Subject: Pulldown and row machine for our home gym and studio range

Hello,

We sell free weights to home gyms and small studios. Many of these customers want a lat pulldown with a low row, loaded with the plates they already own. Please design one. We expect to sell about 2,000 a year.

Both exercises must be ready at any time, without moving a cable between stations. Bar and weights must move the same distance, with at least 1.0 m of travel at each station. The machine must take 120 kg of plates. Ours have a 27 mm bore, and the largest is 386 mm across and 30 mm thick. People should load them between 550 and 750 mm above the floor. Beginners also train with no plates on, and the pulldown bar must still go back up by itself.

Users weigh up to 120 kg. The seat should be 400 to 500 mm high. Someone of 70 kg must be able to pull the full load without being lifted off it, so the thighs need holding down. That hold must suit thighs 110 to 170 mm thick, adjust without tools in steps of 30 mm or less, and release with a pull of no more than 35 N. On the pulldown bar, the hands should be able to sit 0.9 m apart. For the row the user sits on the floor and needs something to push the feet against. It should fold out of the way.

The machine stands indoors under a 2.4 m ceiling. It may take 1.0 m of width, not counting the pulldown bar overhead, and 1.9 m of length with the largest plates on. Empty, it should weigh less than 100 kg. Expect sweat, wiping down and a few hundred strokes a day.

Regards,
Purchasing, strength equipment

The designer's answer:

**What the pull does to the machine**

I design for 135 kg of plates, to have a margin over 120 kg. With about 8 kg of carriage that is 143 × 9.81 = 1,400 N, and I take 1,450 N to cover friction. A 70 kg user weighs 687 N, so the thigh hold takes about 750 N. In the row, the feet push back with the whole 1,450 N.

**Two stations, one carriage**

One cable re-hooked between stations is the simplest layout, but the brief rules it out. Hanging the weights on a moving pulley would serve both bars, but the bar would then travel twice as far as the weights.

I use two cables and a floating block with two pulleys. The high cable runs from the lat bar through the beam, loops under the block's upper pulley and ends on the carriage. The low cable runs from the row bar over the lower pulley to a chain on the base. In a pulldown the low cable holds the block still, so the carriage rises as far as the bar falls. In a row the block sinks by half the bar's travel, and its loop takes twice that from the carriage. Both stations work at 1:1.

The idle cable needs a firm end. Each has a rubber ball with a 44 mm steel washer, which lies flat on two rails under the beam's nose or on a bent keeper at the row pulley.

The carriage rises until a 10 mm rubber ring on the cable stud meets the beam: 1,983 − 721 − 49 = 1,213 mm. Without the ring, steel would strike steel. The block sinks 607 mm at most.

**Where the tower stands**

In a row, three cable legs pull the beam down behind the upright's head. On the upright alone that is a moment of almost 2 kN·m. A second upright would carry it, but the two guide rods already stand there, so they serve as the rear columns. Each takes up to 1,490 N. A 25 mm rod over 1,926 mm buckles at π²EI/L² = 10.7 kN, seven times that. Both rods stand above a floor pad.

The upright is 50 × 75 × 3 tube. Its foot must stay behind the user's legs and the thigh post. A straight upright there would leave the lat cable hanging 407 mm ahead of it. Bending the top forward by 34° cuts this to 237 mm, and the nose's sag, which goes with the cube, to a fifth.

**A carriage that wins against its own bar**

Risers of 536 mm under the bumpers set the horns at 654 mm, rising to 671 mm at the tip. Each horn is 25 mm stainless bar for the 27 mm plates, with 196 mm of free length. Plates of 25, 15, 10, 10, 5 and 2.5 kg take 168 mm, which makes 135 kg for the pair. Their centre lies 87 mm outside the mount: 725 N × 87 mm / 1,534 mm³ = 41 MPa. A 4° rise keeps the plates against their collars.

With its fittings the lat bar weighs about 5.5 kg, so an empty carriage of light tube would barely lift it. I make the crosspiece from solid 50 mm square bar. It is 1.9 kg heavier than a 2.5 mm tube, and the carriage outweighs the bar by an estimated 25 N. It also gives the centre rod's pin a deep seat. That rod has 22 cross holes, of which only the top one is used.

Snapped-in nylon bushings run on the rods with 0.5 mm of play.

**Seat and thigh hold**

The seat top is 448 mm high. Its 50 mm square arm spans 530 mm between post and upright. A 120 kg user on the seat strap nearer the upright bends it to 117 N·m / 6,900 mm³ = 17 MPa.

Two foam rollers sit on a sliding post. A clamp screw would adjust steplessly but can slip under 750 N, so I use a spring pin in holes at 25 mm pitch. Five holes put the rollers 91 to 191 mm above the seat. The 10 mm pin sees 750 / 78.5 = 10 MPa in shear. Its spring, at 1.38 N/mm, pushes with 12 N at rest and 26 N when the pin is drawn right back.

A spring pin driven across the post's foot meets the sleeve 5 mm above the highest setting. Without it the post would lift out there, and nothing would hold the user down.

**The folding foot plate**

A fixed plate would stay in the way, so this one hangs on a hinge at the front of the base and lies on the floor. Swung up, it passes the vertical by 20° and lands on two upright stop plates, one behind each foot. A notch lets the row cable through.

A single stop bar at the hinge would be simpler, but only 25.5 mm from it. Feet pressing 190 mm up would load it with 1,450 × 190 / 25.5 = 10.8 kN. Over a bar 134 mm long, the 6 mm S355 plate would then see 295 MPa, too near the yield point. The stop plates stand on arms from the spine and reach 160 mm up, so together they take 1,450 × 190 / 160 = 1,720 N. Over their tops the foot plate bends with 1,450 × 30 = 43,500 N·mm. Counting only 60 mm of its width at each, that is 43,500 / 720 = 60 MPa.

The feet press on the dimpled back of the foot plate, as its raised lugs face up only when it lies down. Soles could slip there on the 20° lean, so the back has a glued rubber facing. It is 2 mm thick, which just fits under the plate when it lies down. Grit tape would scratch the floor.

**The bars**

With the hands at the very ends, 525 mm out, the lat bar carries 725 × 525 = 381 N·m. Solid 26 mm bar sees 221 MPa, and a 3 mm tube would see 340 MPa. I choose solid S355 and hold the swivel between set-screwed collars, so there is no weld where the bar bends most.

**How the pieces are made**

- Frame tubes are sawn, drilled in jigs and milled where a cable or pulley passes. The upright is bent first, on a radius of three tube depths. Slots have round corners.
- Most plates are laser-cut, and folded where needed. The foot plate is punched and embossed, and the thick horn mounts are flame-cut.
- Frames are MIG-welded in jigs and powder-coated. Plastics go in afterwards.
- Pulleys, 16,000 a year, justify a mould: glass-filled nylon, with bearing seats bored to size. Bushings, liners, caps and the knob are moulded too.
- Rods are chromed, and most small turned steel parts are zinc-plated against sweat.

**Bought parts**

Bearings 6200, M10 bolts, cables with swaged ends, chain, snap hooks and spring pins are standard. Each pulley has two bearings on a bolt's plain shank. The chain takes up slack in 35 mm steps, and the M12 cable stud adjusts between them.

**Putting it together**

1. Bolt the spine to the stabiliser with the rods standing in it, and pin on the foot plate.
2. Slide risers, bumpers and carriage over the rods. The risers need 2.6 m of height, so in a low room the base is tilted for this.
3. Bolt on the upright, the seat frame with its thigh post, and the beam.
4. Fit the pulleys with the cables laid in, then the block, stud and chain.
5. Add the knob after the upper arm bolt, which passes close under it. Then fit the seat and bars.

**Check against the brief**

- Both stations ready, 1:1: met.
- Travel of 1.0 m: met, 1,213 mm at each.
- 120 kg of plates: met for room, 135 kg. Strength is calculated only for the pieces above, so a load test must follow.
- Plate bore and loading height: met, 25 mm horns at 654 to 671 mm.
- Empty return: 25 N estimated; to be tested with real friction.
- 120 kg user: calculated for the arm; to be tested.
- Seat height: met, 448 mm.
- Thigh hold: met for range and steps, with 91 to 191 mm in 25 mm steps. Release within 35 N isn't shown: 26 N is the spring alone, without the pin's friction under the weight of post and rollers. If the measured pull is above 35 N, the spring must be softer. The hold's strength is calculated for the pin only; to be tested.
- Hands 0.9 m apart: met, up to 1.05 m.
- Foot support: the foot plate folds as asked, but its two stop plates stay up, so folding away is met only in part. Strength is calculated for the foot plate at its stops only; to be tested.
- Size: met, 2,097 mm high, 899 mm wide and 1,693 mm long with the largest plates.
- Mass: about 88 kg estimated; to be weighed.
- Sweat and daily strokes: to be tested. The bolts, screws, locknuts, spring pins and plain washers are only blackened, which is poor protection against sweat, so they must be changed to zinc-coated ones.

**Weak spots**

A dropped load isn't caught safely yet, so that need is missed. The model has neither the dampers nor the stronger horns for it, and both must be made before release.

- With only one horn loaded, the weight acts about 200 mm off centre and the guides can bind. The carriage could then stick aloft and drop. Guides 84 mm long over their bushings would bind from a friction of 84 / (2 × 200) = 0.21, which dry nylon can reach. The sleeves are therefore 145 mm long, which makes 151 mm with the bushings and moves the limit to 0.38. This has to be tested, and both horns must still be loaded alike.
- The horns may bend if the full load is dropped. How far it may fall has to be tested. They yield at five times the standing load, so a fall from the top needs 1,213 / 5 = 243 mm of braking, all within the travel. Dampers and stronger horns must be worked out together, and the dampers must come out again with less than the empty carriage's spare 25 N, or the bar stays down.
- The bar hooks are for parking, not for hanging on, and coated bar and hooks will scuff each other, down to steel that sweat can rust. The hooks still need a plastic sleeve. Someone will hang on them, so they are made for 120 kg, or 589 N each. In 10 mm bar, welded only on top of the beam, that would give 589 × 135 / 98 = 811 MPa. They are 14 mm bar with a stay to each side of the beam, and see 589 × 77 / 269 = 169 MPa. Their welds have to be tested. They stand only 96 mm apart, though, and a bar pulled harder at one end tips out, so a sign on the upright must forbid hanging. It isn't in the model yet and has to be added before release.
- The two stop plates don't fold with the foot plate. They stand 186 mm high and reach 116 mm behind the seat, with edges only 6 mm wide. They are no further apart than the seat is wide, but someone stepping back from it can still trip or strike a shin on them. This stays open: they must be made to fold too, unless the buyer, who has yet to be asked, agrees to fixed ones.

design.py (build123d, millimetres) builds the pieces and their assembly, and ends with product, the parts list, where each made piece names the folder of its shop programs. Its other words: bodies: what moves as one, the first standing still; joins: how the copies of a body hold; joints: a tree, each at 0 in the pose drawn; stops: copies that meet at the end of a range; couples: gears, screws, belts and cables; springs: their two ends; cables: drawn only; order: each copy with the way it comes from, and how far; show: about six seconds of the product at work; along: threaded on before the wire is fixed; seat: steadied by a rider; carries: the load of its use; yearly: how many are made in a year; spec: the ratings, loads, sizes and flows of such a product. Part 1 of 3:

FILE: design.py
"""Plate-loaded lat pulldown and low row machine. The guide rods stand on y = 0; the user sits toward -y."""
from math import acos, asin, atan2, cos, degrees, radians, sin, tan

from build123d import *


# Stock
TUBE, DEEP_TUBE, BEAM_DEPTH = 50, 75, 100
WALL, HEAVY_WALL, CORNER = 2.5, 3, 4  # walls
SHEET, PLATE, HEAVY_PLATE = 3, 5, 6
BAR, BAR_HOLE, WELD_PLAY = 25, 25.5, 0.4
STRETCH = 0.6  # the bores of grips and rollers are this much under their bars
BARB, BARB_LENGTH, BARB_PITCH = 0.4, 2, 3  # rings on the plugs and bushings
BOLT_HOLE, WASHER = 11, 2  # M10, class 8.8, tightened to 20 N m
RIVET_NUT_D, RIVET_NUT_HEAD, RIVET_NUT_L = 13, 16, 17  # M10 rivet nuts, their 90 degree heads sunk flush; drawn without the bulge

# Base
BASE_Z, SPINE_FRONT = 37, -1272
BASE_TOP = BASE_Z + TUBE / 2
STABILISER_HALF, STABILISER_MITRE = 340, 35
FOOT_TOE, FOOT_WIDTH, FOOT_SLOPE, FOOT_TOP_WIDTH, FOOT_CORNER, FOOT_BEND_R = 78, 130, 72, 60, 20, 6
FLANGE_LENGTH = 170  # a second flange backs the stabiliser
SADDLE_LENGTH, SADDLE_INSIDE, SADDLE_DEPTH, SADDLE_PITCH, SADDLE_SCREW = 235, 50.8, 47, 142, -100
SADDLE_YS = (-1090, -457)
SADDLE_BOLTS = [y + s * SADDLE_PITCH / 2 for y in SADDLE_YS for s in (-1, 1)]  # through crush tubes, welded in and dressed flush
SADDLE_TOP = BASE_TOP + SHEET
ANCHOR_HEIGHT = 25
PAD_LENGTH, PAD_WIDTH, PAD_Y = 160, 30, -1185  # one pad is the frame's front foot, one takes the carriage's landing to the floor

# Upright and beam
HEIGHT = 2083
BEAM_Z, BEAM_UNDER = HEIGHT - BEAM_DEPTH / 2, HEIGHT - BEAM_DEPTH
NOSE_Y, NOSE_MITRE, BEAM_REAR = -958, 25, 37
UPRIGHT_Y, KNEE_Z, KNEE_ANGLE = -495, 1705, 34
KNEE_R = 225  # three tube depths
HEAD_Y, HEAD_LENGTH, HEAD_PITCH, HEAD_PLATE = -665, 210, 160, 8  # two screws clamp the beam's wall between head plate and nut bar
NUT_BAR_WIDTH, NUT_BAR_THICK, PLUG_WELD_PITCH = 40, 10, 100  # plug-welded inside the beam
UPRIGHT_TOP = BEAM_UNDER - HEAD_PLATE
HOLDER_Z, HOLDER_LENGTH = 2026, 82
HOLDER_TOP = HOLDER_Z + DEEP_TUBE / 2

# Pulleys, each on two 6200 bearings (10 x 30 x 9) with a rib between them
PULLEY_D, PULLEY_WIDTH, PITCH_R, CABLE_D = 114, 22, 52.5, 5
GROOVE_R, GROOVE_MOUTH, PULLEY_WEB, HUB_D = 3, 16, 3.5, 37
HUB_RIB_D, HUB_LIP, HUB_LIP_D = 25, 2, 15.6  # the rib seats the outer rings, and its lip centres the spacer between the inner ones
BEARING_D, BEARING_W, INNER_RING_D, BEARING_SEAT, BEARING_GAP = 30, 9, 16.4, 29.91, 3
HUB_HALF = BEARING_GAP / 2 + BEARING_W
SPACER_D, SPACER_WALL, SPACER_HOLE = 15, 2, 15.5
SPACER_BORE, SPACER_FLANGE_D, SPACER_FLANGE = 10.3, 20, 2  # the turned spacers; those in the beam bear on its sides with a flange
BEAM_BOLT, AXLE_BOLT, BOLT_THREAD = 75, 55, 26  # ISO 4014: the bearings sit on the plain shank
CHEEK_GAP, CHEEK_R, CHEEK_REACH = 25, 58, 38
CHEEK_OUT = CHEEK_GAP / 2 + SHEET
POST_Y, LOW_Z, HIGH_Z = -1062, 155, 2020
NOSE_PULLEY_Y = -850
ROW_PULLEY_Y = POST_Y - TUBE / 2 - CHEEK_REACH
FOOT_PULLEY_Y = UPRIGHT_Y + DEEP_TUBE / 2 + CHEEK_REACH
BLOCK_Y = FOOT_PULLEY_Y + 2 * PITCH_R
BLOCK_Z, BLOCK_PITCH, BLOCK_R, BLOCK_WAIST, BRIDGE_LENGTH = 1750, 136, 60, 50, 44
HIGH_YS = (NOSE_PULLEY_Y, FOOT_PULLEY_Y, BLOCK_Y + 2 * PITCH_R, -PITCH_R)
AXLES = [*[(y, HIGH_Z) for y in HIGH_YS], (ROW_PULLEY_Y, LOW_Z), (FOOT_PULLEY_Y, LOW_Z),
         (BLOCK_Y, BLOCK_Z + BLOCK_PITCH / 2), (BLOCK_Y, BLOCK_Z - BLOCK_PITCH / 2)]
SLOT_LENGTH, SLOT_WIDTH, SLOT_AHEAD, WINDOW_R = 126, 28, 4, 6
NOSE_SLOT_LENGTH, NOSE_SLOT_AHEAD = 140, 10  # the lat cable runs free to 26 degrees toward the user
LAST_SLOT_AHEAD, TAIL_WIDTH, TAIL_END = 14, 10, 6  # the last slot ends in a narrow tail, so that the cable stud lands squarely
SLOTS = [(HIGH_YS[0] - NOSE_SLOT_AHEAD, NOSE_SLOT_LENGTH), *[(y - SLOT_AHEAD, SLOT_LENGTH) for y in HIGH_YS[1:3]],
         (HIGH_YS[3] - LAST_SLOT_AHEAD, SLOT_LENGTH)]
CABLE_WINDOW = (28, 85, 127)  # width, bottom, top
PULLEY_WINDOW = (24, 85, 204)
WINDOW_TILT = 6  # the upright's rear window is milled with the tube lying on its foot and its head

# Guides and carriage
ROD_X, ROD_TAP = 67, 28  # tapped M10
ROD_BOTTOM = BASE_Z - TUBE / 2 + WALL
ROD_LENGTH = HOLDER_TOP - WALL - ROD_BOTTOM
GUIDE_D, GUIDE_WALL, GUIDE_LENGTH = 38, 3, 145
BUSH_LENGTH, BUSH_FLANGE, BUSH_D, BUSH_BORE = 20, 3, 31.9, 25.5
CATCH_AT, CATCH_WIDTH, CATCH_D = 15, 4, 33  # the grooves that the bushings snap into
RISER_RING_D, BUMPER_D, BUMPER_HEIGHT = 65, 58, 16
CARRIAGE_Z, CARRIAGE_HALF, JIG_X, JIG_D, PIN_DROP = 642, 90, -50, 8, 10
CARRIAGE_CORNER = 2  # the crosspiece is solid: it seats the whole spring pin, and the bare carriage outweighs the lat bar
CARRIAGE_UNDER = CARRIAGE_Z - TUBE / 2
RISER_TOP = CARRIAGE_UNDER - BUSH_FLANGE - BUMPER_HEIGHT
MOUNT_HEIGHT, MOUNT_THICK, MOUNT_BEVEL = 80, 25, 11
HORN_Z, HORN_TILT, HORN_LENGTH, HORN_SET_IN, HORN_CHAMFER, COLLAR_AT, COLLAR_D = 654, 4, 249, 2, 1.5, 50, 50
WEIGHTS = ((25, 386, 30, 0), (15, 310, 30, 2.5), (10, 262, 30, 5.5), (5, 222, 26, 11.5), (2.5, 178, 22, 13.5))  # kg, diameter, thickness, recess
WEIGHT_BORE, WEIGHT_EDGE, WEIGHT_DRAFT = 27, 6, 3  # standard plates, with a clearance bore for 1 inch bars
WEIGHT_HUB_D, WEIGHT_RIM = 50, 20  # the recess lies between hub and rim, on the inner face
STEM_D, STEM_HOLE, STEM_BOTTOM, STEM_TOP, STEM_TIP, STEM_TAP = 20, 20.5, 73, 721, 5, 55
STEM_HOLES, HOLE_PITCH, STEM_PIN = 22, 25, 10  # a spring pin goes through the top hole
STUD_LENGTH, STUD_HEAD, STUD_FLANGE_D, STUD_OUT = 65, 18, 22, 21  # M12, with one chain link of adjustment
TOP_BUFFER = 10  # a rubber ring on the stud, round the cable
STROKE = BEAM_UNDER - STEM_TOP - STUD_OUT - STUD_HEAD - TOP_BUFFER

# Seat frame and seat
ARM_Z, ARM_END, ARM_PLATE_LENGTH, ARM_PLATE, ARM_PITCH = 365, -1136, 135, 8, 100
ARM_PLATE_Y = UPRIGHT_Y - DEEP_TUBE / 2 - ARM_PLATE
THIGH_Y, SLEEVE, SLEEVE_BOTTOM, SLEEVE_TOP = -718, 60, 335, 473
SEAT_Y, SEAT_BACK, SEAT_NOSE_R, SEAT_TAPER, SEAT_CORNER = -950, 215, 125, 4, 30
SEAT_SIDE = 32
SEAT_CROWN = ((0, 0, 60), (9, 8, 33), (32, 16, 12), (75, 21, 0))  # inset, rise, slope
SEAM_R, SEAM_RISE, SEAM_ZS = 4, 1, (10, 27)  # the welts round the cover's side band
BOARD, COVER, COVER_WRAP, STAPLES = 15, 1, 18, 24
STRAP_YS, STRAP_LENGTH, STRAP_WIDTH, STRAP_PITCH, STRAP_HOLE = (-150, 20), 170, 40, 130, 9
T_NUT_D, T_NUT_L, T_NUT_FLANGE_D, T_NUT_FLANGE = 10, 12, 22, 1.5
SEAT_Z = ARM_Z + TUBE / 2 + PLATE
SEAT_SCREWS = [(s * STRAP_PITCH / 2, y) for y in STRAP_YS for s in (-1, 1)]
PLUG_FLANGE, PLUG_LENGTH, PLUG_WALL, SKIRT_PLAY = 2.5, 10, 2, 0.2

# Thigh rollers and pop pin
THIGH_BOTTOM, THIGH_TOP, THIGH_STEPS = 255, 665, 2
STOP_PIN_AT, STOP_PIN_LENGTH = 18, 70  # it meets the lower liner just above the highest setting
ROLLER_Z, ROLLER_D, ROLLER_LENGTH, ROLLER_EDGE, ROLLER_X, CROSS_WALL = 641, 104, 204, 20, 26, 2
ROLLER_MOUTH = 44  # the cover is drawn in under the cap
PLEATS, PLEAT_R, PLEAT_DEPTH = 16, 2.5, 2  # the gathers at each end of a roller
CAP_D, CAP_RISE, CAP_WALL, CAP_SPIGOT = 64, 8, 2.5, 20
# Sleeve and post are EN 10305-5 tube with a scarfed seam: the sleeve's bore is 55 +-0.8, the post 50 +-0.3.
LINER_LENGTH, LINER_FLANGE, LINER_BORE, LINER_PLAY, LINER_PIP = 20, 2, 51, 0.8, 1.2
LINER_SLIT, CRUSH_RIB, CRUSH_PITCH = 6, 1.6, 14  # open corners and crush ribs take up the tube's tolerance
PIP_D, PIP_HOLE, PIP_HEIGHT, PIP_AT, PIP_PITCH = 6, 6.5, 0.7, 14, 30  # liners and roller caps snap into holes
POP_Z, POP_STROKE, PIN_HOLE = 440, 10, 10.5
BARREL_D, BARREL_LENGTH, BARREL_BORE, BARREL_TAP = 24, 55, 14, 24
NUT_D, NUT_HEAD, NUT_THREAD, NUT_SHANK, NUT_BORE, NECK_D, NECK_LENGTH = 28, 10, 16, 20, 8.4, 13, 3
TIP_D, TIP_LENGTH, LAND_D, LAND_LENGTH, SHANK_D, SHOULDER = 10, 12, 13.6, 5, 8, 67
INSERT_D, INSERT_LENGTH, INSERT_DEPTH = 8, 20, 16  # the knob is moulded over a knurled brass insert
KNOB_THREAD, THREAD_LENGTH, RELIEF_D, RELIEF_LENGTH = 6, 12, 4.6, 2  # the insert is screwed against the plunger's shoulder
TOMMY_D, TOMMY_AT = 3, 61  # with the pin drawn back, a rod in this hole holds it for tightening the knob
SHANK_END = SHOULDER + THREAD_LENGTH
SPRING_D, SPRING_WIRE, SPRING_COILS, SPRING_FREE = 13, 1.2, 8, 39
SPRING_FITTED = BARREL_LENGTH - NUT_SHANK - LAND_LENGTH
KNOB_D, KNOB_LENGTH, KNOB_WALL, KNOB_BOSS, KNOB_EDGE = 42, 24, 3, 15, 7

# Foot brace. It hangs on its hinge and lies on the floor on its rubber facing; the frame doesn't stand on it.
HINGE_D, HINGE_WALL, HINGE_HALF, KNUCKLE_LENGTH = 30, 2, 69, 124
KNUCKLE_D, KNUCKLE_WALL = 32, 3
AXLE_D, AXLE_SET_IN, AXLE_TAP = 25.4, 8, 12
KNUCKLE_SCREW, KNUCKLE_SCREW_ANGLE, KNUCKLE_SCREW_HOLE = 20, 30, 6.6
BRACE_HALF = HINGE_HALF + 1 + KNUCKLE_LENGTH
HEEL_GAP = 2
HINGE_Y, HINGE_Z = SPINE_FRONT - SHEET - HINGE_D / 2, HEEL_GAP + HEAVY_PLATE + KNUCKLE_D / 2
STOP_Y, STOP_ARM, STOP_FROM, STOP_TO, STOP_TOP, STOP_EDGE = -1235, 92, 70, 167, 25, 10  # the stop plates bear between two columns of lugs
TREAD_DEPTH, TREAD_CORNERS, NOTCH_ROOT, NOTCH_MOUTH, NOTCH_DEPTH, TREAD_CHAMFER = 210, (25, 15), 30, 70, 157, 0.5
CLAMP_HOLES, CLAMP_HOLE = [(s * 132, -12) for s in (-1, 1)], 6.6  # under the knuckles; they hold the plate for chamfering and welding
BRACE_LEAN = 20
BRACE_SWING = 90 + BRACE_LEAN
# Rolled chequer plate isn't among the shop's stock, so the lugs are embossed into plain plate
LUG_LENGTH, LUG_WIDTH, LUG_HEIGHT, LUG_PITCH, LUG_FROM, LUG_MARGIN = 20, 6, 1, 30, 38, 21.5

# Bars and their holders
LAT_Y, LAT_Z, LAT_KNEE, LAT_END, LAT_DROOP, LAT_BEND_R, LAT_GRIP_FROM = -978, 1913, 388, 186, 10, 300, 223
ROW_Y, ROW_Z, ROW_HALF, ROW_GRIP_FROM = -1145, 248, 234, 92
HANDLE, GRIP_D, GRIP_END = 26, 31, 2.5
SWIVEL_D, SWIVEL_LENGTH, SWIVEL_PLAY, OIL_HOLE = 39, 40, 1, 4
SWIVEL_BORE = 27.5  # masked and oiled; the finished swivel slides over the knee of the coated lat bar
BAR_COLLAR, SET_SCREW, SET_SCREW_LENGTH = 8, 4, 6  # set screws hold the collars: the bars have no weld where they bend most
EYE_REACH, EYE_R, EYE_HOLE = 38, 13, 13
HOOK_WIRE, HOOK_HALF, HOOK_LEAN, HOOK_TIP_LEAN, HOOK_TIP = 14, 48, 33, 30, 40
STAY_Z = BEAM_UNDER + 12  # the stays join the hook's legs to the beam's sides
STAY_Y = LAT_Y + ((HANDLE + HOOK_WIRE) / 2 + (STAY_Z - LAT_Z) * sin(radians(HOOK_LEAN))) / cos(radians(HOOK_LEAN))
WIRE, CRADLE_HALF, CRADLE_LEAN, CRADLE_TIP_LEAN, CRADLE_TIP = 8, 34, 52, 70, 26

# Cable fittings. The idle cable end bears the whole pull: its steel stop washer lies flat on the keeper, or on the rails under the nose.
KEEPER_WIRE, KEEPER_LEG, KEEPER_AHEAD = 10, 40, 46
KEEPER_R = CHEEK_OUT + KEEPER_WIRE / 2
RAIL_LENGTH, RAIL_HEIGHT, RAIL_SLOPE = 60, 14, 70  # they keep the stop washer 3 clear of the pulley
STOP_WASHER_D, STOP_WASHER_BORE, STOP_WASHER = 44, 13.5, 4  # DIN 440 R, pressed on the ball's spigot
BALL_D, BALL_BORE, BALL_FLAT = 38, 5.5, 14  # a small washer lies between the ball and the swage
BALL_SEAT = BALL_FLAT + STOP_WASHER
SWAGE_D, SWAGE_LENGTH, THIMBLE_R, THIMBLE_WIRE = 11, 10, 9, 6
ROPE_END = BALL_D / 2 + WASHER + SWAGE_LENGTH
THIMBLE_AT = ROPE_END + THIMBLE_R
SNAP_WIRE, SNAP_LENGTH, SNAP_SMALL_R, SNAP_LARGE_R = 8, 80, 10, 16  # DIN 5299 C
LINK_WIRE, LINK_PITCH, LINK_R, CHAIN_LINKS = 5, 35, 7.5, 7  # DIN 763
SNAP_PITCH = SNAP_LENGTH - 2 * SNAP_WIRE
ROW_EYE_LEAN, ROW_CHAIN_LEAN, SPARE_LINK_DROOP = 40, 35, 42

X, Y, Z = Vector(1, 0, 0), Vector(0, 1, 0), Vector(0, 0, 1)
SIDES = (-1, 1)


def lean(angle):
    """The direction that hangs down and leans so far toward the user."""
    return Vector(0, -sin(radians(angle)), -cos(radians(angle)))


def box_section(width, height, wall):
    with BuildSketch() as section:
        RectangleRounded(width, height, CORNER)
        RectangleRounded(width - 2 * wall, height - 2 * wall, CORNER - wall, mode=Mode.SUBTRACT)
    return section.sketch


def holes(plane, points, diameter, depth=2 * TUBE):
    """Drills the piece that is being built, to this depth on both sides of the plane."""
    with BuildSketch(plane) as circles:
        with Locations(*points):
            Circle(diameter / 2)
    extrude(circles.sketch, amount=depth, both=True, mode=Mode.SUBTRACT)


def tapped(face, d, pitch, depth):
    """A blind tapped hole under the origin of this plane, in the piece that is being built."""
    core, floor = (d - pitch) / 2, -depth - 3 * pitch
    add(face * turned((0, 0), (d / 2, 0), (d / 2, -depth), (core, -depth), (core, floor), (0, floor - 0.6 * core)), mode=Mode.SUBTRACT)


def window(y, size, tilt=0):
    """Cuts a window through the wall at y of the post that is being built."""
    width, bottom, top = size
    with BuildSketch(Plane((0, y, (bottom + top) / 2 - SADDLE_TOP), x_dir=X, z_dir=lean(90 - tilt))) as opening:
        RectangleRounded(width, top - bottom, WINDOW_R)
    extrude(opening.sketch, amount=TUBE / 4, both=True, mode=Mode.SUBTRACT)


def box_tube(width, height, length, plane=Plane.XY, wall=WALL):
    with BuildPart() as tube:
        with BuildSketch(plane):
            add(box_section(width, height, wall))
        extrude(amount=length)
    return tube.part


def round_tube(outside, bore, length):
    with BuildPart() as tube:
        with BuildSketch():
            Circle(outside / 2)
            if bore:
                Circle(bore / 2, mode=Mode.SUBTRACT)
        extrude(amount=length)
    return tube.part


def flat_bar(length, width, thickness):
    with BuildPart() as bar:
        Box(length, width, thickness, align=(Align.CENTER, Align.CENTER, Align.MIN))
    return bar.part


def spacer(length):
    return round_tube(SPACER_D, SPACER_D - 2 * SPACER_WALL, length)


def flat_plate(length, width, thickness, pitch=0, hole=BOLT_HOLE):
    with BuildPart() as plate:
        with BuildSketch():
            RectangleRounded(length, width, CORNER)
            if pitch:
                with GridLocations(pitch, 0, 2, 1):
                    Circle(hole / 2, mode=Mode.SUBTRACT)
        extrude(amount=thickness)
    return plate.part


def turned(*outline):
    """A round piece from its (radius, z) outline."""
    with BuildPart() as piece:
        with BuildSketch(Plane.XZ):
            Polygon(*outline, align=None)
        revolve(axis=Axis.Z)
    return piece.part


def bent_rod(path, diameter):
    with BuildPart() as rod:
        with BuildSketch(Plane(path @ 0, z_dir=path % 0)):
            Circle(diameter / 2)
        sweep(path=path)
    return rod.part


# Base

def make_stabiliser():
    with BuildPart() as tube:
        add(box_tube(TUBE, TUBE, 2 * (STABILISER_HALF + TUBE), Plane.YZ.offset(-STABILISER_HALF - TUBE)))
        for s in SIDES:
            split(bisect_by=Plane((s * STABILISER_HALF, 0, 0), z_dir=(s, 0, tan(radians(STABILISER_MITRE)))), keep=Keep.BOTTOM)
        holes(Plane.XY.offset(TUBE / 2), [(-ROD_X, 0), (0, 0), (ROD_X, 0)], BAR_HOLE, PLATE)
        holes(Plane.XZ, [(-ROD_X, 0), (ROD_X, 0)], BOLT_HOLE)
    return tube.part


def foot_flats():
    """The foot's toe and its slope, each from its edge at the bend."""
    with BuildSketch() as toe:
        Rectangle(FOOT_TOE, FOOT_WIDTH, align=(Align.MIN, Align.CENTER))
        fillet(toe.vertices().group_by(Axis.X)[-1], FOOT_CORNER)
    with BuildSketch() as slope:
        Polygon((0, -FOOT_WIDTH / 2), (0, FOOT_WIDTH / 2), (-FOOT_SLOPE, FOOT_TOP_WIDTH / 2), (-FOOT_SLOPE, -FOOT_TOP_WIDTH / 2), align=None)
        fillet(slope.vertices().group_by(Axis.X)[0], CORNER)
    return toe.sketch, slope.sketch


def make_foot():
    toe, slope = foot_flats()
    axis, angle = Axis((0, 0, PLATE + FOOT_BEND_R), Y), 90 - STABILISER_MITRE
    with BuildPart() as foot:
        extrude(toe, amount=PLATE)
        revolve(foot.faces().sort_by(Axis.X)[0], axis, angle)
        extrude(slope.rotate(axis, angle), amount=PLATE)
    return foot.part


def make_spine():
    rear = TUBE / 2 + HEAVY_PLATE
    with BuildPart() as tube:
        add(box_tube(TUBE, TUBE, -SPINE_FRONT - rear, Plane.XZ.offset(rear), HEAVY_WALL))
        holes(Plane.YZ, [(y, 0) for y in SADDLE_BOLTS], SPACER_D + WELD_PLAY)
        with Locations(*[(0, y + SADDLE_SCREW, TUBE / 2) for y in SADDLE_YS]):
            CounterSinkHole(RIVET_NUT_D / 2, RIVET_NUT_HEAD / 2, PLATE, 90)
    return tube.part


def make_floor_pad():
    return flat_bar(PAD_LENGTH, PAD_WIDTH, BASE_Z - TUBE / 2)


def make_crush_tube():
    return spacer(TUBE)


def make_flange():
    return flat_plate(FLANGE_LENGTH, TUBE, HEAVY_PLATE, 2 * ROD_X)


def make_spine_cap():
    return flat_plate(TUBE, TUBE, SHEET)

def make_saddle():
    with BuildPart() as saddle:
        with BuildSketch(Plane.XZ) as section:
            with Locations((0, -SADDLE_DEPTH)):
                RectangleRounded(SADDLE_INSIDE + 2 * SHEET, 2 * (SADDLE_DEPTH + SHEET), 2 * SHEET)
                RectangleRounded(SADDLE_INSIDE, 2 * SADDLE_DEPTH, SHEET, mode=Mode.SUBTRACT)
        extrude(amount=SADDLE_LENGTH / 2, both=True)
        split(bisect_by=Plane.XY.offset(-SADDLE_DEPTH))
        holes(Plane.YZ, [(s * SADDLE_PITCH / 2, -TUBE / 2) for s in SIDES], BOLT_HOLE)
        holes(Plane.XY, [(0, SADDLE_SCREW)], BOLT_HOLE)
    return saddle.part


def make_anchor():
    with BuildPart() as lug:
        with BuildSketch():
            Rectangle(2 * EYE_R, ANCHOR_HEIGHT, align=(Align.CENTER, Align.MAX))
            Circle(EYE_R)
            Circle(EYE_HOLE / 2, mode=Mode.SUBTRACT)
        extrude(amount=PLATE)
    return lug.part


# Foot brace

def make_hinge_tube():
    return round_tube(HINGE_D, HINGE_D - 2 * HINGE_WALL, 2 * HINGE_HALF)


def make_stop_arm():
    return box_tube(TUBE, TUBE, STOP_ARM)


def make_stop_plate():
    """Seen from the side, with the hinge at its origin; its front edge lies along the raised tread plate."""
    up, way = -lean(BRACE_LEAN), lean(BRACE_LEAN - 90)
    low, high = [up * s - way * (KNUCKLE_D / 2) for s in (STOP_FROM, STOP_TO)]
    front, bottom = STOP_Y - TUBE / 2 - HINGE_Y, BASE_Z - TUBE / 2 - HINGE_Z
    with BuildPart() as plate:
        with BuildSketch() as outline:
            Polygon((front, bottom), (front + TUBE, bottom), (front + TUBE, bottom + TUBE), (high.Y + STOP_TOP, high.Z), (high.Y, high.Z),
                    (low.Y, low.Z), (front, bottom + TUBE), align=None)
            fillet(outline.vertices().group_by(Axis.Y)[0], CORNER)
            fillet(outline.vertices().group_by(Axis.Y)[-1], STOP_EDGE)
        extrude(amount=HEAVY_PLATE)
    return plate.part


def make_knuckle():
    with BuildPart() as tube:
        add(round_tube(KNUCKLE_D, KNUCKLE_D - 2 * KNUCKLE_WALL, KNUCKLE_LENGTH))
        holes(Plane.YZ.offset(KNUCKLE_D / 2), [(0, KNUCKLE_SCREW)], KNUCKLE_SCREW_HOLE, KNUCKLE_D / 2)
    return tube.part


AXLE_SCREWS = (KNUCKLE_SCREW - BRACE_HALF, BRACE_HALF - KNUCKLE_LENGTH + KNUCKLE_SCREW)


def make_brace_axle():
    with BuildPart() as axle:
        Cylinder(AXLE_D / 2, 2 * (BRACE_HALF - AXLE_SET_IN))
        for z in AXLE_SCREWS:
            tapped(Plane((AXLE_D / 2, 0, z), z_dir=X), 6, 1, AXLE_TAP)
    return axle.part

def tread_outline():
    with BuildSketch() as outline:
        half = [(NOTCH_ROOT, NOTCH_DEPTH - TREAD_DEPTH), (NOTCH_MOUTH, -TREAD_DEPTH), (BRACE_HALF, -TREAD_DEPTH), (BRACE_HALF, 0)]
        Polygon(*half, *[(-x, y) for x, y in reversed(half)], align=None)
        for x, radius in zip((BRACE_HALF, NOTCH_MOUTH), TREAD_CORNERS):
            fillet([v for v in outline.vertices().group_by(Axis.Y)[0] if abs(abs(v.X) - x) < 1], radius)
    return outline.sketch


def tread_lugs():
    """x, y and angle of each lug: a herringbone that keeps clear of the edges."""
    face = tread_outline().face()
    grid = [(LUG_PITCH * (i + 0.5), -LUG_FROM - LUG_PITCH * j, 45 if (i + j) % 2 else -45) for i in range(-6, 6) for j in range(6)]
    return [(x, y, a) for x, y, a in grid if face.is_inside((x, y, 0)) and face.outer_wire().distance_to((x, y, 0)) > LUG_MARGIN]


def make_tread_plate():
    with BuildPart() as lug:
        with BuildSketch():
            SlotOverall(LUG_LENGTH + 2 * LUG_HEIGHT, LUG_WIDTH + 2 * LUG_HEIGHT)
        extrude(amount=LUG_HEIGHT, taper=45)
    with BuildPart() as plate:
        extrude(tread_outline(), amount=HEAVY_PLATE)
        chamfer(plate.edges().group_by(Axis.Z)[-1], TREAD_CHAMFER)
        holes(Plane.XY, CLAMP_HOLES, CLAMP_HOLE)
        for z, mode in ((HEAVY_PLATE, Mode.ADD), (0, Mode.SUBTRACT)):
            with Locations(*[Location((x, y, z), a) for x, y, a in tread_lugs()]):
                add(lug.part, mode=mode)
    return plate.part


def make_foot_facing():
    with BuildPart() as facing:
        with BuildSketch():
            add(tread_outline())
            with Locations((0, NOTCH_DEPTH - TREAD_DEPTH)):
                Rectangle(2 * NOTCH_ROOT, 10, mode=Mode.SUBTRACT)  # keeps clear of the row bar's snap hook
        extrude(amount=HEEL_GAP)
    return facing.part


# Upright and beam

def upright_path():
    """The centre line as bent, with stock for the mitre at its top."""
    knee = Vector(0, 0, KNEE_Z - SADDLE_TOP)
    reach = (UPRIGHT_TOP - KNEE_Z) / cos(radians(KNEE_ANGLE)) + DEEP_TUBE / 2 * tan(radians(KNEE_ANGLE)) + PLATE
    with BuildLine() as path:
        FilletPolyline((0, 0, 0), knee, knee - lean(-KNEE_ANGLE) * reach, radius=KNEE_R)
    return path.wire()


def make_upright():
    path = upright_path()
    with BuildPart() as tube:
        with BuildSketch():
            add(box_section(TUBE, DEEP_TUBE, HEAVY_WALL))
        sweep(path=path)
        split(bisect_by=Plane.XY.offset(UPRIGHT_TOP - SADDLE_TOP), keep=Keep.BOTTOM)
        window(-DEEP_TUBE / 2, CABLE_WINDOW)
        window(DEEP_TUBE / 2, PULLEY_WINDOW, WINDOW_TILT)
        holes(Plane.XZ, [(0, ARM_Z + s * ARM_PITCH / 2 - SADDLE_TOP) for s in SIDES], BOLT_HOLE)
    return tube.part


def make_head_plate():
    return flat_plate(HEAD_LENGTH, TUBE, HEAD_PLATE, HEAD_PITCH)


def make_nut_bar():
    with BuildPart() as bar:
        add(flat_bar(HEAD_LENGTH, NUT_BAR_WIDTH, NUT_BAR_THICK))
        holes(Plane.XY, [(s * HEAD_PITCH / 2, 0) for s in SIDES], 10)  # tapped M10
    return bar.part


def make_cheek():
    with BuildPart() as cheek:
        with BuildSketch():
            Circle(CHEEK_R)
            Circle(SPACER_HOLE / 2, mode=Mode.SUBTRACT)
            split(bisect_by=Plane.YZ.offset(CHEEK_REACH), keep=Keep.BOTTOM)
        extrude(amount=SHEET)
    return cheek.part


def make_beam():
    with BuildPart() as tube:
        add(box_tube(TUBE, BEAM_DEPTH, BEAM_REAR - NOSE_Y + TUBE, Plane.XZ.offset(-BEAM_REAR)))
        split(bisect_by=Plane((0, NOSE_Y, 0), z_dir=lean(90 - NOSE_MITRE)), keep=Keep.BOTTOM)
        with BuildSketch(Plane.XY.offset(-BEAM_DEPTH / 2)):
            for y, length in SLOTS:
                with Locations((0, y)):
                    RectangleRounded(SLOT_WIDTH, length, WINDOW_R)
            with Locations((0, TAIL_END - TAIL_WIDTH)):
                SlotOverall(2 * TAIL_WIDTH, TAIL_WIDTH, rotation=90)
        extrude(amount=PLATE, mode=Mode.SUBTRACT)
        holes(Plane.YZ, [(y, HIGH_Z - BEAM_Z) for y in HIGH_YS], SPACER_HOLE)
        holes(Plane.XY.offset(-BEAM_DEPTH / 2), [(0, HEAD_Y + s * pitch / 2) for pitch in (HEAD_PITCH, PLUG_WELD_PITCH) for s in SIDES], BOLT_HOLE, PLATE)
    return tube.part


def make_stop_rail():
    with BuildPart() as rail:
        with BuildSketch() as outline:
            Trapezoid(RAIL_LENGTH, RAIL_HEIGHT, RAIL_SLOPE, align=(Align.CENTER, Align.MIN))
            fillet(outline.vertices().group_by(Axis.Y)[-1], CORNER)
        extrude(amount=PLATE)
    return rail.part


def make_nose_cap():
    return flat_plate(TUBE, round(BEAM_DEPTH / cos(radians(NOSE_MITRE))), SHEET)


def make_beam_cap():
    return flat_plate(TUBE, BEAM_DEPTH, SHEET)


def make_rod_holder():
    with BuildPart() as tube:
        add(box_tube(TUBE, DEEP_TUBE, HOLDER_LENGTH, Plane.YZ))
        holes(Plane.XY.offset(-DEEP_TUBE / 2), [(ROD_X - TUBE / 2, 0)], BAR_HOLE, PLATE)
        holes(Plane.XY.offset(DEEP_TUBE / 2), [(ROD_X - TUBE / 2, 0)], BOLT_HOLE, PLATE)
    return tube.part


def make_holder_cap():
    return flat_plate(TUBE, DEEP_TUBE, SHEET)


def holder_path(wire, half, leg_lean, tip_lean, tip, way, reach):
    """Two hooks round a bar at the origin, joined by a cross piece that lies at reach along way."""
    radius, up, out = (HANDLE + wire) / 2, -lean(leg_lean), -lean(-tip_lean)
    tangent = radius / tan(radians(leg_lean + tip_lean) / 2)
    corner = lean(leg_lean - 90) * radius - up * tangent
    side = [corner + out * (tangent + tip), corner, corner + up * ((reach - corner.dot(way)) / up.dot(way))]
    with BuildLine() as path:
        FilletPolyline(*[p - X * half for p in side], *[p + X * half for p in reversed(side)], radius=radius)
    return path.wire()


def hook_path():
    return holder_path(HOOK_WIRE, HOOK_HALF, HOOK_LEAN, HOOK_TIP_LEAN, HOOK_TIP, Z, HEIGHT + HOOK_WIRE / 2 - LAT_Z)


def cradle_path():
    return holder_path(WIRE, CRADLE_HALF, CRADLE_LEAN, CRADLE_TIP_LEAN, CRADLE_TIP, Y, POST_Y - (TUBE + WIRE) / 2 - ROW_Y)


def keeper_path():
    with BuildLine() as path:
        Line((-KEEPER_R, KEEPER_LEG), (-KEEPER_R, 0))
        ThreePointArc((-KEEPER_R, 0), (0, -KEEPER_R), (KEEPER_R, 0))
        Line((KEEPER_R, 0), (KEEPER_R, KEEPER_LEG))
    return path.wire()


def make_keeper():
    return bent_rod(keeper_path(), KEEPER_WIRE)


def make_bar_hook():
    return bent_rod(hook_path(), HOOK_WIRE)


def make_hook_stay():
    return round_tube(HOOK_WIRE, 0, HOOK_HALF - (HOOK_WIRE + TUBE) / 2)


def make_bar_cradle():
    return bent_rod(cradle_path(), WIRE)


# Seat frame and seat

def make_seat_post():
    with BuildPart() as tube:
        add(box_tube(TUBE, TUBE, ARM_Z - TUBE / 2 - SADDLE_TOP))
        window(-TUBE / 2, PULLEY_WINDOW)
        window(TUBE / 2, CABLE_WINDOW)
    return tube.part


def make_seat_arm():
    return box_tube(TUBE, TUBE, THIGH_Y - SLEEVE / 2 - ARM_END)


def make_short_arm():
    return box_tube(TUBE, TUBE, ARM_PLATE_Y - THIGH_Y - SLEEVE / 2)


def make_arm_plate():
    return flat_plate(ARM_PLATE_LENGTH, TUBE, ARM_PLATE, ARM_PITCH)


def make_seat_strap():
    return flat_plate(STRAP_LENGTH, STRAP_WIDTH, PLATE, STRAP_PITCH, STRAP_HOLE)


def make_sleeve():
    with BuildPart() as tube:
        add(box_tube(SLEEVE, SLEEVE, SLEEVE_TOP - SLEEVE_BOTTOM))
        holes(Plane.XZ.offset(-SLEEVE / 2), [(0, POP_Z - SLEEVE_BOTTOM)], PIN_HOLE, PLATE)
        pips = [(s * PIP_PITCH / 2, z) for z in (PIP_AT, SLEEVE_TOP - SLEEVE_BOTTOM - PIP_AT) for s in SIDES]
        holes(Plane.XZ.offset(-SLEEVE / 2), pips, PIP_HOLE, PLATE)
    return tube.part


def insert(size, flange, length, bore, bore_corner, floor, play=SKIRT_PLAY):
    """A flanged moulding that goes into a square tube; its skirt points to -z."""
    with BuildPart() as piece:
        with BuildSketch():
            RectangleRounded(size, size, CORNER)
        extrude(amount=flange)
        with BuildSketch():
            RectangleRounded(size - 2 * WALL - play, size - 2 * WALL - play, CORNER - WALL)
        extrude(amount=-length, taper=0.5)
        with BuildSketch(Plane.XY.offset(flange - floor)):
            RectangleRounded(bore, bore, bore_corner)
        extrude(amount=floor - flange - length, taper=-0.5, mode=Mode.SUBTRACT)
    return piece.part


def make_plug():
    size = TUBE - 2 * (WALL - BARB)
    with BuildPart() as plug:
        with BuildSketch(*[Plane.XY.offset(-BARB_PITCH * (k + 0.5)) for k in range(3)]):
            RectangleRounded(size, size, CORNER - WALL + BARB)
            Rectangle(size - 2 * PLUG_WALL, size - 2 * PLUG_WALL, mode=Mode.SUBTRACT)
        extrude(amount=-BARB_LENGTH, taper=18)
        add(insert(TUBE, PLUG_FLANGE, PLUG_LENGTH, TUBE - 2 * (WALL + PLUG_WALL), 1, PLUG_FLANGE))
    return plug.part


def pip(wall, height=PIP_HEIGHT, ramp=12):
    """A ramped catch on a skirt that enters a tube toward -z; the tube's inner wall is at y = -wall."""
    with BuildPart() as catch:
        with BuildSketch(Plane.XZ.offset(wall - 1.5)):
            with Locations((0, -PIP_AT)):
                Circle(PIP_D / 2)
        extrude(amount=PLATE)
        split(bisect_by=Plane((0, -wall - height, PIP_D / 2 - PIP_AT), z_dir=lean(90 - ramp)), keep=Keep.BOTTOM)
    return catch.part


def make_liner():
    wall = SLEEVE / 2 - WALL
    with BuildPart() as liner:
        add(insert(SLEEVE, LINER_FLANGE, LINER_LENGTH, LINER_BORE, CORNER - 1, 0, LINER_PLAY))
        with BuildSketch():
            with GridLocations(2 * wall, 2 * wall, 2, 2):
                Rectangle(2 * LINER_SLIT, 2 * LINER_SLIT)
        extrude(amount=-LINER_LENGTH, taper=-0.5, mode=Mode.SUBTRACT)
        with BuildSketch():
            with PolarLocations(wall - CRUSH_RIB / 2, 4), GridLocations(0, CRUSH_PITCH, 1, 2):
                Circle(CRUSH_RIB / 2)
        extrude(amount=-LINER_LENGTH, taper=0.5)
        with GridLocations(PIP_PITCH, 0, 2, 1):
            add(pip(wall, LINER_PIP, 17))
    return liner.part


def seat_outline(inset):
    radius, back, taper = SEAT_NOSE_R - inset, SEAT_BACK - inset, radians(SEAT_TAPER)
    x, y, corner = radius * cos(taper), radius * sin(taper), radius / cos(taper) + back * tan(taper)
    with BuildSketch() as outline:
        with BuildLine():
            FilletPolyline((-x, y), (-corner, -back), (corner, -back), (x, y), radius=max(SEAT_CORNER - inset, SEAT_CORNER / 4))
            ThreePointArc((x, y), (0, radius), (-x, y))
        make_face()
    return outline.sketch


def cushion(inset):
    """The seat's body from the board's underside up, so far inside the cover's outer face."""
    with BuildPart() as body:
        for crown_inset, rise, slope in SEAT_CROWN:
            with BuildSketch(Plane.XY.offset(SEAT_SIDE + rise - inset * cos(radians(slope)))):
                add(seat_outline(crown_inset + inset * (sin(radians(slope)) if rise else 1)))
        loft()
        extrude(seat_outline(inset), amount=SEAT_SIDE - inset * cos(radians(SEAT_CROWN[0][2])))
    return body.part


def upholstery(inset):
    """The cushion with the welts of its seams: two round the side band, and one that closes the band at the back."""
    with BuildPart() as body:
        add(cushion(inset))
        for z in SEAM_ZS:
            add(bent_rod((Pos(0, 0, z) * seat_outline(SEAM_R - SEAM_RISE)).wire(), 2 * (SEAM_R - inset)))
        with Locations((0, SEAM_R - 0.8 * SEAM_RISE - SEAT_BACK, sum(SEAM_ZS) / 2)):
            Cylinder(SEAM_R - inset, SEAM_ZS[1] - SEAM_ZS[0])
    return body.part


def make_seat_board():
    with BuildPart() as board:
        extrude(seat_outline(COVER), amount=BOARD)
        holes(Plane.XY, SEAT_SCREWS, T_NUT_D)
        holes(Plane.XY.offset(BOARD), SEAT_SCREWS, T_NUT_FLANGE_D, T_NUT_FLANGE)
    return board.part


def make_seat_foam():
    with BuildPart() as foam:
        add(cushion(COVER))
        split(bisect_by=Plane.XY.offset(BOARD))
    return foam.part


def make_seat_cover():
    with BuildPart() as cover:
        add(upholstery(0))
        extrude(seat_outline(0), amount=-COVER)
        add(upholstery(COVER), mode=Mode.SUBTRACT)
        extrude(seat_outline(COVER_WRAP), amount=-COVER, mode=Mode.SUBTRACT)
    return cover.part


# Thigh rollers and pop pin

def make_thigh_post():
    with BuildPart() as tube:
        add(box_tube(TUBE, TUBE, THIGH_TOP - THIGH_BOTTOM))
        holes(Plane.YZ, [(0, ROLLER_Z - THIGH_BOTTOM)], BAR + WELD_PLAY)
        holes(Plane.XZ, [(0, STOP_PIN_AT)], STEM_PIN)
        steps = range(-THIGH_STEPS, THIGH_STEPS + 1)
        holes(Plane.XZ.offset(-TUBE / 2), [(0, POP_Z - THIGH_BOTTOM + k * HOLE_PITCH) for k in steps], PIN_HOLE, PLATE)
    return tube.part


def make_cross_tube():
    length = 2 * (ROLLER_X + ROLLER_LENGTH)
    with BuildPart() as tube:
        add(round_tube(BAR, BAR - 2 * CROSS_WALL, length))
        holes(Plane.YZ, [(0, PIP_AT), (0, length - PIP_AT)], PIP_HOLE)
    return tube.part


def bolster(inset):
    with BuildPart() as body:
        with Locations((0, 0, ROLLER_LENGTH / 2)):
            Cylinder(ROLLER_D / 2 - inset, ROLLER_LENGTH - 2 * inset)
        fillet(body.edges().filter_by(GeomType.CIRCLE), ROLLER_EDGE - inset)
        for s in SIDES:
            out = Vector(1, 0, s).normalized()
            edge = Vector(ROLLER_D / 2 - ROLLER_EDGE, 0, ROLLER_LENGTH / 2 + s * (ROLLER_LENGTH / 2 - ROLLER_EDGE))
            pleat = Plane(edge + out * (ROLLER_EDGE + PLEAT_R - PLEAT_DEPTH), x_dir=out, z_dir=out.cross(Y))
            with PolarLocations(0, PLEATS, start_angle=180 / PLEATS), Locations(pleat):
                Cylinder(PLEAT_R + inset, 2 * ROLLER_EDGE, mode=Mode.SUBTRACT)
    return body.part


def make_roller():
    with BuildPart() as roller:
        add(bolster(COVER))
        Hole((BAR - STRETCH) / 2)
    return roller.part


def make_roller_cover():
    with BuildPart() as cover:
        add(bolster(0))
        add(bolster(COVER), mode=Mode.SUBTRACT)
        Hole(ROLLER_MOUTH / 2)
    return cover.part


def make_roller_cap():
    bore, rim = BAR / 2 - CROSS_WALL, CAP_D / 2
    spigot, shoulder = bore - SKIRT_PLAY / 2, bore + 1.2
    with BuildPart() as cap:
        with BuildSketch(Plane.XZ):
            with BuildLine():
                TangentArc((0, CAP_RISE), (rim, 1.5), tangent=(1, 0))
                TangentArc((0, CAP_RISE - CAP_WALL), (rim - CAP_WALL, 0), tangent=(1, 0))
                Polyline((rim, 1.5), (rim, 0), (rim - CAP_WALL, 0))
                Line((0, CAP_RISE), (0, CAP_RISE - CAP_WALL))
            make_face()
            Polygon((spigot - 2.2, CAP_RISE - CAP_WALL), (spigot - 1.9, -CAP_SPIGOT), (spigot - 0.2, -CAP_SPIGOT), (spigot, 0), (shoulder, 0),
                    (shoulder + 0.1, CAP_RISE - CAP_WALL), align=None)
        revolve(axis=Axis.Z)
        with PolarLocations(0, 2, start_angle=90):
            add(pip(bore))
    return cap.part


def make_barrel():
    with BuildPart() as barrel:
        add(round_tube(BARREL_D, BARREL_BORE, BARREL_LENGTH))
        holes(Plane.XY.offset(BARREL_LENGTH), [(0, 0)], NUT_THREAD, BARREL_TAP)
    return barrel.part

def plunger_outline():
    tip, land, shank, thread, stop = TIP_D / 2, LAND_D / 2, SHANK_D / 2, KNOB_THREAD / 2, BARREL_LENGTH - NUT_SHANK - POP_STROKE
    return [(tip - 1.5, -TIP_LENGTH), (tip, 1.5 - TIP_LENGTH), (tip, 0), (land, 0), (land, LAND_LENGTH), (tip, LAND_LENGTH),
            (tip, stop), (shank, stop), (shank, SHOULDER), (thread, SHOULDER), (thread, SHANK_END - 0.7), (thread - 0.7, SHANK_END)]


def make_plunger():
    with BuildPart() as plunger:
        add(turned((0, -TIP_LENGTH), *plunger_outline(), (0, SHANK_END)))
        add(Pos(0, 0, SHOULDER) * round_tube(SHANK_D, RELIEF_D, RELIEF_LENGTH), mode=Mode.SUBTRACT)
        holes(Plane.XZ, [(0, TOMMY_AT)], TOMMY_D)
    return plunger.part


def nut_outline():
    thread, head = NUT_THREAD / 2, NUT_D / 2
    return [(thread - 1.5, -NUT_SHANK), (thread, 1.5 - NUT_SHANK), (thread, 0), (head - 0.5, 0), (head, 0.5), (head, NUT_HEAD)]


def make_barrel_nut():
    with BuildPart() as nut:  # its head is knurled
        add(turned((NUT_BORE / 2, -NUT_SHANK), *nut_outline(), (NUT_BORE / 2, NUT_HEAD)))
        add(Pos(0, 0, -NECK_LENGTH) * round_tube(NUT_D, NECK_D, NECK_LENGTH), mode=Mode.SUBTRACT)
    return nut.part


def make_spring():
    return round_tube(SPRING_D, SPRING_D - 2 * SPRING_WIRE, SPRING_FITTED)


def make_knob():
    with BuildPart() as knob:
        for inset, mode in ((0, Mode.ADD), (KNOB_WALL, Mode.SUBTRACT)):
            with BuildPart(mode=mode) as shell:
                with BuildSketch():
                    Circle(KNOB_D / 2 - inset)
                extrude(amount=KNOB_LENGTH - inset, taper=2)
                fillet(shell.edges().sort_by(Axis.Z)[-1], KNOB_EDGE - inset)
        with BuildSketch():
            Circle(KNOB_BOSS / 2)
        extrude(amount=KNOB_LENGTH - KNOB_WALL, taper=-1)
        holes(Plane.XY, [(0, 0)], INSERT_D, INSERT_LENGTH)
    return knob.part


# Guides and carriage

def make_guide_rod():
    with BuildPart() as rod:
        add(round_tube(BAR, 0, ROD_LENGTH))
        holes(Plane.XZ, [(0, BASE_Z - ROD_BOTTOM)], BOLT_HOLE)
        tapped(Plane.XY.offset(ROD_LENGTH), 10, 1.5, ROD_TAP)
    return rod.part


def make_riser():
    return round_tube(GUIDE_D, GUIDE_D - 2 * GUIDE_WALL, RISER_TOP - BASE_TOP - 2 * PLATE)


def make_riser_ring():
    return round_tube(RISER_RING_D, BAR_HOLE, PLATE)


def make_bumper():
    with BuildPart() as bumper:
        Cylinder(BUMPER_D / 2, BUMPER_HEIGHT, align=(Align.CENTER, Align.CENTER, Align.MIN))
        fillet(bumper.edges().sort_by(Axis.Z)[-1], 3)
        Hole(BAR_HOLE / 2)
    return bumper.part


def make_top_buffer():
    return round_tube(STUD_FLANGE_D, BALL_BORE, TOP_BUFFER)

def make_crosspiece():
    with BuildPart() as bar:
        with BuildSketch(Plane.YZ):
            RectangleRounded(TUBE, TUBE, CARRIAGE_CORNER)
        extrude(amount=CARRIAGE_HALF, both=True)
        holes(Plane.XY, [(-ROD_X, 0), (ROD_X, 0)], GUIDE_D + WELD_PLAY)
        holes(Plane.XY, [(0, 0)], STEM_HOLE)
        holes(Plane.XZ, [(0, -PIN_DROP)], STEM_PIN)
        add(at((JIG_X, -TUBE / 2, 0), Y) * turned((0, 0), (JIG_D / 2, 0), (JIG_D / 2, PLATE), (0, PLATE + 0.3 * JIG_D)), mode=Mode.SUBTRACT)  # for the welding jig
    return bar.part


def make_guide_sleeve():
    with BuildPart() as sleeve:
        add(round_tube(GUIDE_D, GUIDE_D - 2 * GUIDE_WALL, GUIDE_LENGTH))
        with Locations((0, 0, CATCH_AT + CATCH_WIDTH / 2), (0, 0, GUIDE_LENGTH - CATCH_AT - CATCH_WIDTH / 2)):
            Cylinder(CATCH_D / 2, CATCH_WIDTH, mode=Mode.SUBTRACT)
    return sleeve.part


def make_bushing():
    seat, crest, bore, flange, catch = BUSH_D / 2, GUIDE_D / 2 - GUIDE_WALL + BARB, BUSH_BORE / 2, GUIDE_D / 2, -CATCH_AT - 0.4
    return turned((bore, BUSH_FLANGE), (bore + 0.2, -BUSH_LENGTH), (seat - 0.5, -BUSH_LENGTH), (crest, catch - 1), (crest, catch), (seat, catch),
                  (seat, 0), (flange, 0), (flange - 0.1, BUSH_FLANGE))


def make_stem_boss():
    return round_tube(GUIDE_D, STEM_HOLE, PLATE)


HORN_AXIS = Plane((0, 0, HORN_Z - CARRIAGE_UNDER - MOUNT_HEIGHT / 2), x_dir=Y, z_dir=(1, 0, tan(radians(HORN_TILT))))


def mount_outline():
    with BuildSketch() as outline:
        half, slope = MOUNT_HEIGHT / 2, MOUNT_HEIGHT / 2 * tan(radians(MOUNT_BEVEL))
        Polygon((0, -half), (MOUNT_THICK + slope, -half), (MOUNT_THICK - slope, half), (0, half), align=None)
        fillet(outline.vertices().sort_by(Axis.X)[2:], CORNER)
    return outline.sketch


def make_horn_mount():
    with BuildPart() as block:
        with BuildSketch(Plane.XZ):
            add(mount_outline())
        extrude(amount=TUBE / 2, both=True)
        holes(HORN_AXIS, [(0, 0)], BAR + WELD_PLAY)
    return block.part


def make_horn():
    return turned((0, 0), (BAR / 2, 0), (BAR / 2, HORN_LENGTH - HORN_CHAMFER), (BAR / 2 - HORN_CHAMFER, HORN_LENGTH), (0, HORN_LENGTH))


def make_horn_collar():
    return round_tube(COLLAR_D, BAR + WELD_PLAY, PLATE)


def make_centre_rod():
    radius, length = STEM_D / 2, STEM_TOP - STEM_BOTTOM
    with BuildPart() as rod:
        add(turned((0, 0), (radius - STEM_TIP, 0), (radius, STEM_TIP), (radius, length), (0, length)))
        holes(Plane.XZ, [(0, CARRIAGE_Z - PIN_DROP - STEM_BOTTOM - k * HOLE_PITCH) for k in range(STEM_HOLES)], STEM_PIN)
        tapped(Plane.XY.offset(length), 12, 1.75, STEM_TAP)
    return rod.part


# Pulleys

def make_pulley():
    rim, edge, seat, hub = PULLEY_D / 2, PULLEY_WIDTH / 2, BEARING_SEAT / 2, HUB_D / 2
    root, web = PITCH_R - CABLE_D / 2, PULLEY_WEB / 2
    with BuildPart() as pulley:
        with BuildSketch(Plane.XZ):
            side = [(HUB_LIP_D / 2, HUB_LIP / 2), (HUB_RIB_D / 2 - 1, HUB_LIP / 2), (HUB_RIB_D / 2, BEARING_GAP / 2), (seat, BEARING_GAP / 2),
                    (seat, HUB_HALF - 1), (seat + 0.5, HUB_HALF), (hub - 0.2, HUB_HALF), (hub, web + 1), (hub + 1, web), (root - 4, web), (rim - 3, edge), (rim, edge)]
            Polygon(*[(r, -z) for r, z in side], *reversed(side), align=None)
            with BuildSketch(mode=Mode.SUBTRACT):
                with BuildLine():
                    x, z = root + GROOVE_R * (1 - sin(radians(35))), GROOVE_R * cos(radians(35))
                    ThreePointArc((x, -z), (root, 0), (x, z))
                    Polyline((x, z), (rim, GROOVE_MOUTH / 2), (rim, -GROOVE_MOUTH / 2), (x, -z))
                make_face()
        revolve(axis=Axis.Z)
    return pulley.part


def make_hub_spacer():
    return round_tube(SPACER_D, SPACER_BORE, BEARING_GAP)


def bush_outline():
    shank, flange, length = SPACER_D / 2, SPACER_FLANGE_D / 2, TUBE / 2 - HUB_HALF
    return [(shank - 0.5, 0), (shank, 0.5), (shank, length), (flange, length), (flange, length + SPACER_FLANGE)]


def make_long_spacer():
    outline = bush_outline()
    return turned((SPACER_BORE / 2, 0), *outline, (SPACER_BORE / 2, outline[-1][1]))


def make_short_spacer():
    return spacer(CHEEK_OUT - HUB_HALF)


def make_block_plate():
    with BuildPart() as plate:
        with BuildSketch() as outline:
            Rectangle(BLOCK_WAIST, BLOCK_PITCH)
            with GridLocations(0, BLOCK_PITCH, 1, 2):
                Circle(BLOCK_R)
                Circle(SPACER_HOLE / 2, mode=Mode.SUBTRACT)
            fillet([v for v in outline.vertices() if abs(v.Y) < BLOCK_PITCH / 4], 12)
        extrude(amount=SHEET)
    return plate.part


def make_block_bridge():
    return flat_bar(CHEEK_GAP, BRIDGE_LENGTH, PLATE)


def make_ball_stop():
    with BuildPart() as ball:
        Sphere(BALL_D / 2)
        split(bisect_by=Plane.XY.offset(BALL_FLAT), keep=Keep.BOTTOM)
        with BuildSketch(Plane.XY.offset(BALL_FLAT)):
            Circle((STOP_WASHER_BORE + STRETCH) / 2)
        extrude(amount=STOP_WASHER)
        Hole(BALL_BORE / 2)
    return ball.part


# Bars

def lat_path(start, extra=0):
    """The lat bar's centre line from x = start, or from its other end, to its end."""
    end = Vector(LAT_KNEE, 0, 0) + Vector(cos(radians(LAT_DROOP)), 0, -sin(radians(LAT_DROOP))) * (LAT_END + extra)
    first = [(start, 0, 0)] if start else [(-end.X, 0, end.Z), (-LAT_KNEE, 0, 0)]
    with BuildLine() as path:
        FilletPolyline(*first, (LAT_KNEE, 0, 0), end, radius=LAT_BEND_R)
    return path.wire()


def make_lat_bar():
    return bent_rod(lat_path(0), HANDLE)


def make_row_bar():
    return round_tube(HANDLE, 0, 2 * ROW_HALF)


def grip(outside, inside):
    """A rubber grip with a closed end, from the centre lines of its outside and its bore."""
    with BuildPart() as sleeve:
        add(bent_rod(outside, GRIP_D))
        fillet(sleeve.faces().filter_by(GeomType.PLANE).sort_by(Axis.X)[-1].edges(), GRIP_END + 1)
        add(bent_rod(inside, HANDLE - STRETCH), mode=Mode.SUBTRACT)
    return sleeve.part


def make_lat_grip():
    return grip(lat_path(LAT_GRIP_FROM, GRIP_END), lat_path(LAT_GRIP_FROM))


def make_row_grip():
    return grip(*[Edge.make_line((ROW_GRIP_FROM, 0, 0), (ROW_HALF + extra, 0, 0)) for extra in (GRIP_END, 0)])


def make_swivel():
    with BuildPart() as tube:
        add(round_tube(SWIVEL_D, SWIVEL_BORE, SWIVEL_LENGTH))
        holes(Plane.XZ.offset(SWIVEL_D / 2), [(0, SWIVEL_LENGTH / 2)], OIL_HOLE, SWIVEL_D / 2)
    return tube.part


def make_swivel_eye():
    with BuildPart() as eye:
        with BuildSketch():
            SlotCenterPoint((EYE_REACH / 2, 0), (EYE_REACH, 0), 2 * EYE_R)
            Circle(SWIVEL_D / 2, mode=Mode.SUBTRACT)
            with Locations((EYE_REACH, 0)):
                Circle(EYE_HOLE / 2, mode=Mode.SUBTRACT)
        extrude(amount=PLATE)
    return eye.part


def make_bar_collar():
    with BuildPart() as collar:
        add(round_tube(SWIVEL_D, HANDLE + WELD_PLAY, BAR_COLLAR))
        holes(Plane.YZ.offset(SWIVEL_D / 2), [(0, BAR_COLLAR / 2)], SET_SCREW, SWIVEL_D / 2)  # tapped M4
    return collar.part


# Bought parts

def hex_bolt(d, length, flats, head):
    with BuildPart() as bolt:
        with BuildSketch():
            RegularPolygon(flats / 2, 6, major_radius=False)
        extrude(amount=head)
        Cylinder(d / 2, length, align=(Align.CENTER, Align.CENTER, Align.MAX))
    return bolt.part


def hex_nut(d, flats, height, crown=0):
    with BuildPart() as nut:
        with BuildSketch():
            RegularPolygon(flats / 2, 6, major_radius=False)
        extrude(amount=height)
        if crown:
            Cylinder(flats / 2 - 1, height + crown, align=(Align.CENTER, Align.CENTER, Align.MIN))
        Hole(d / 2)
    return nut.part
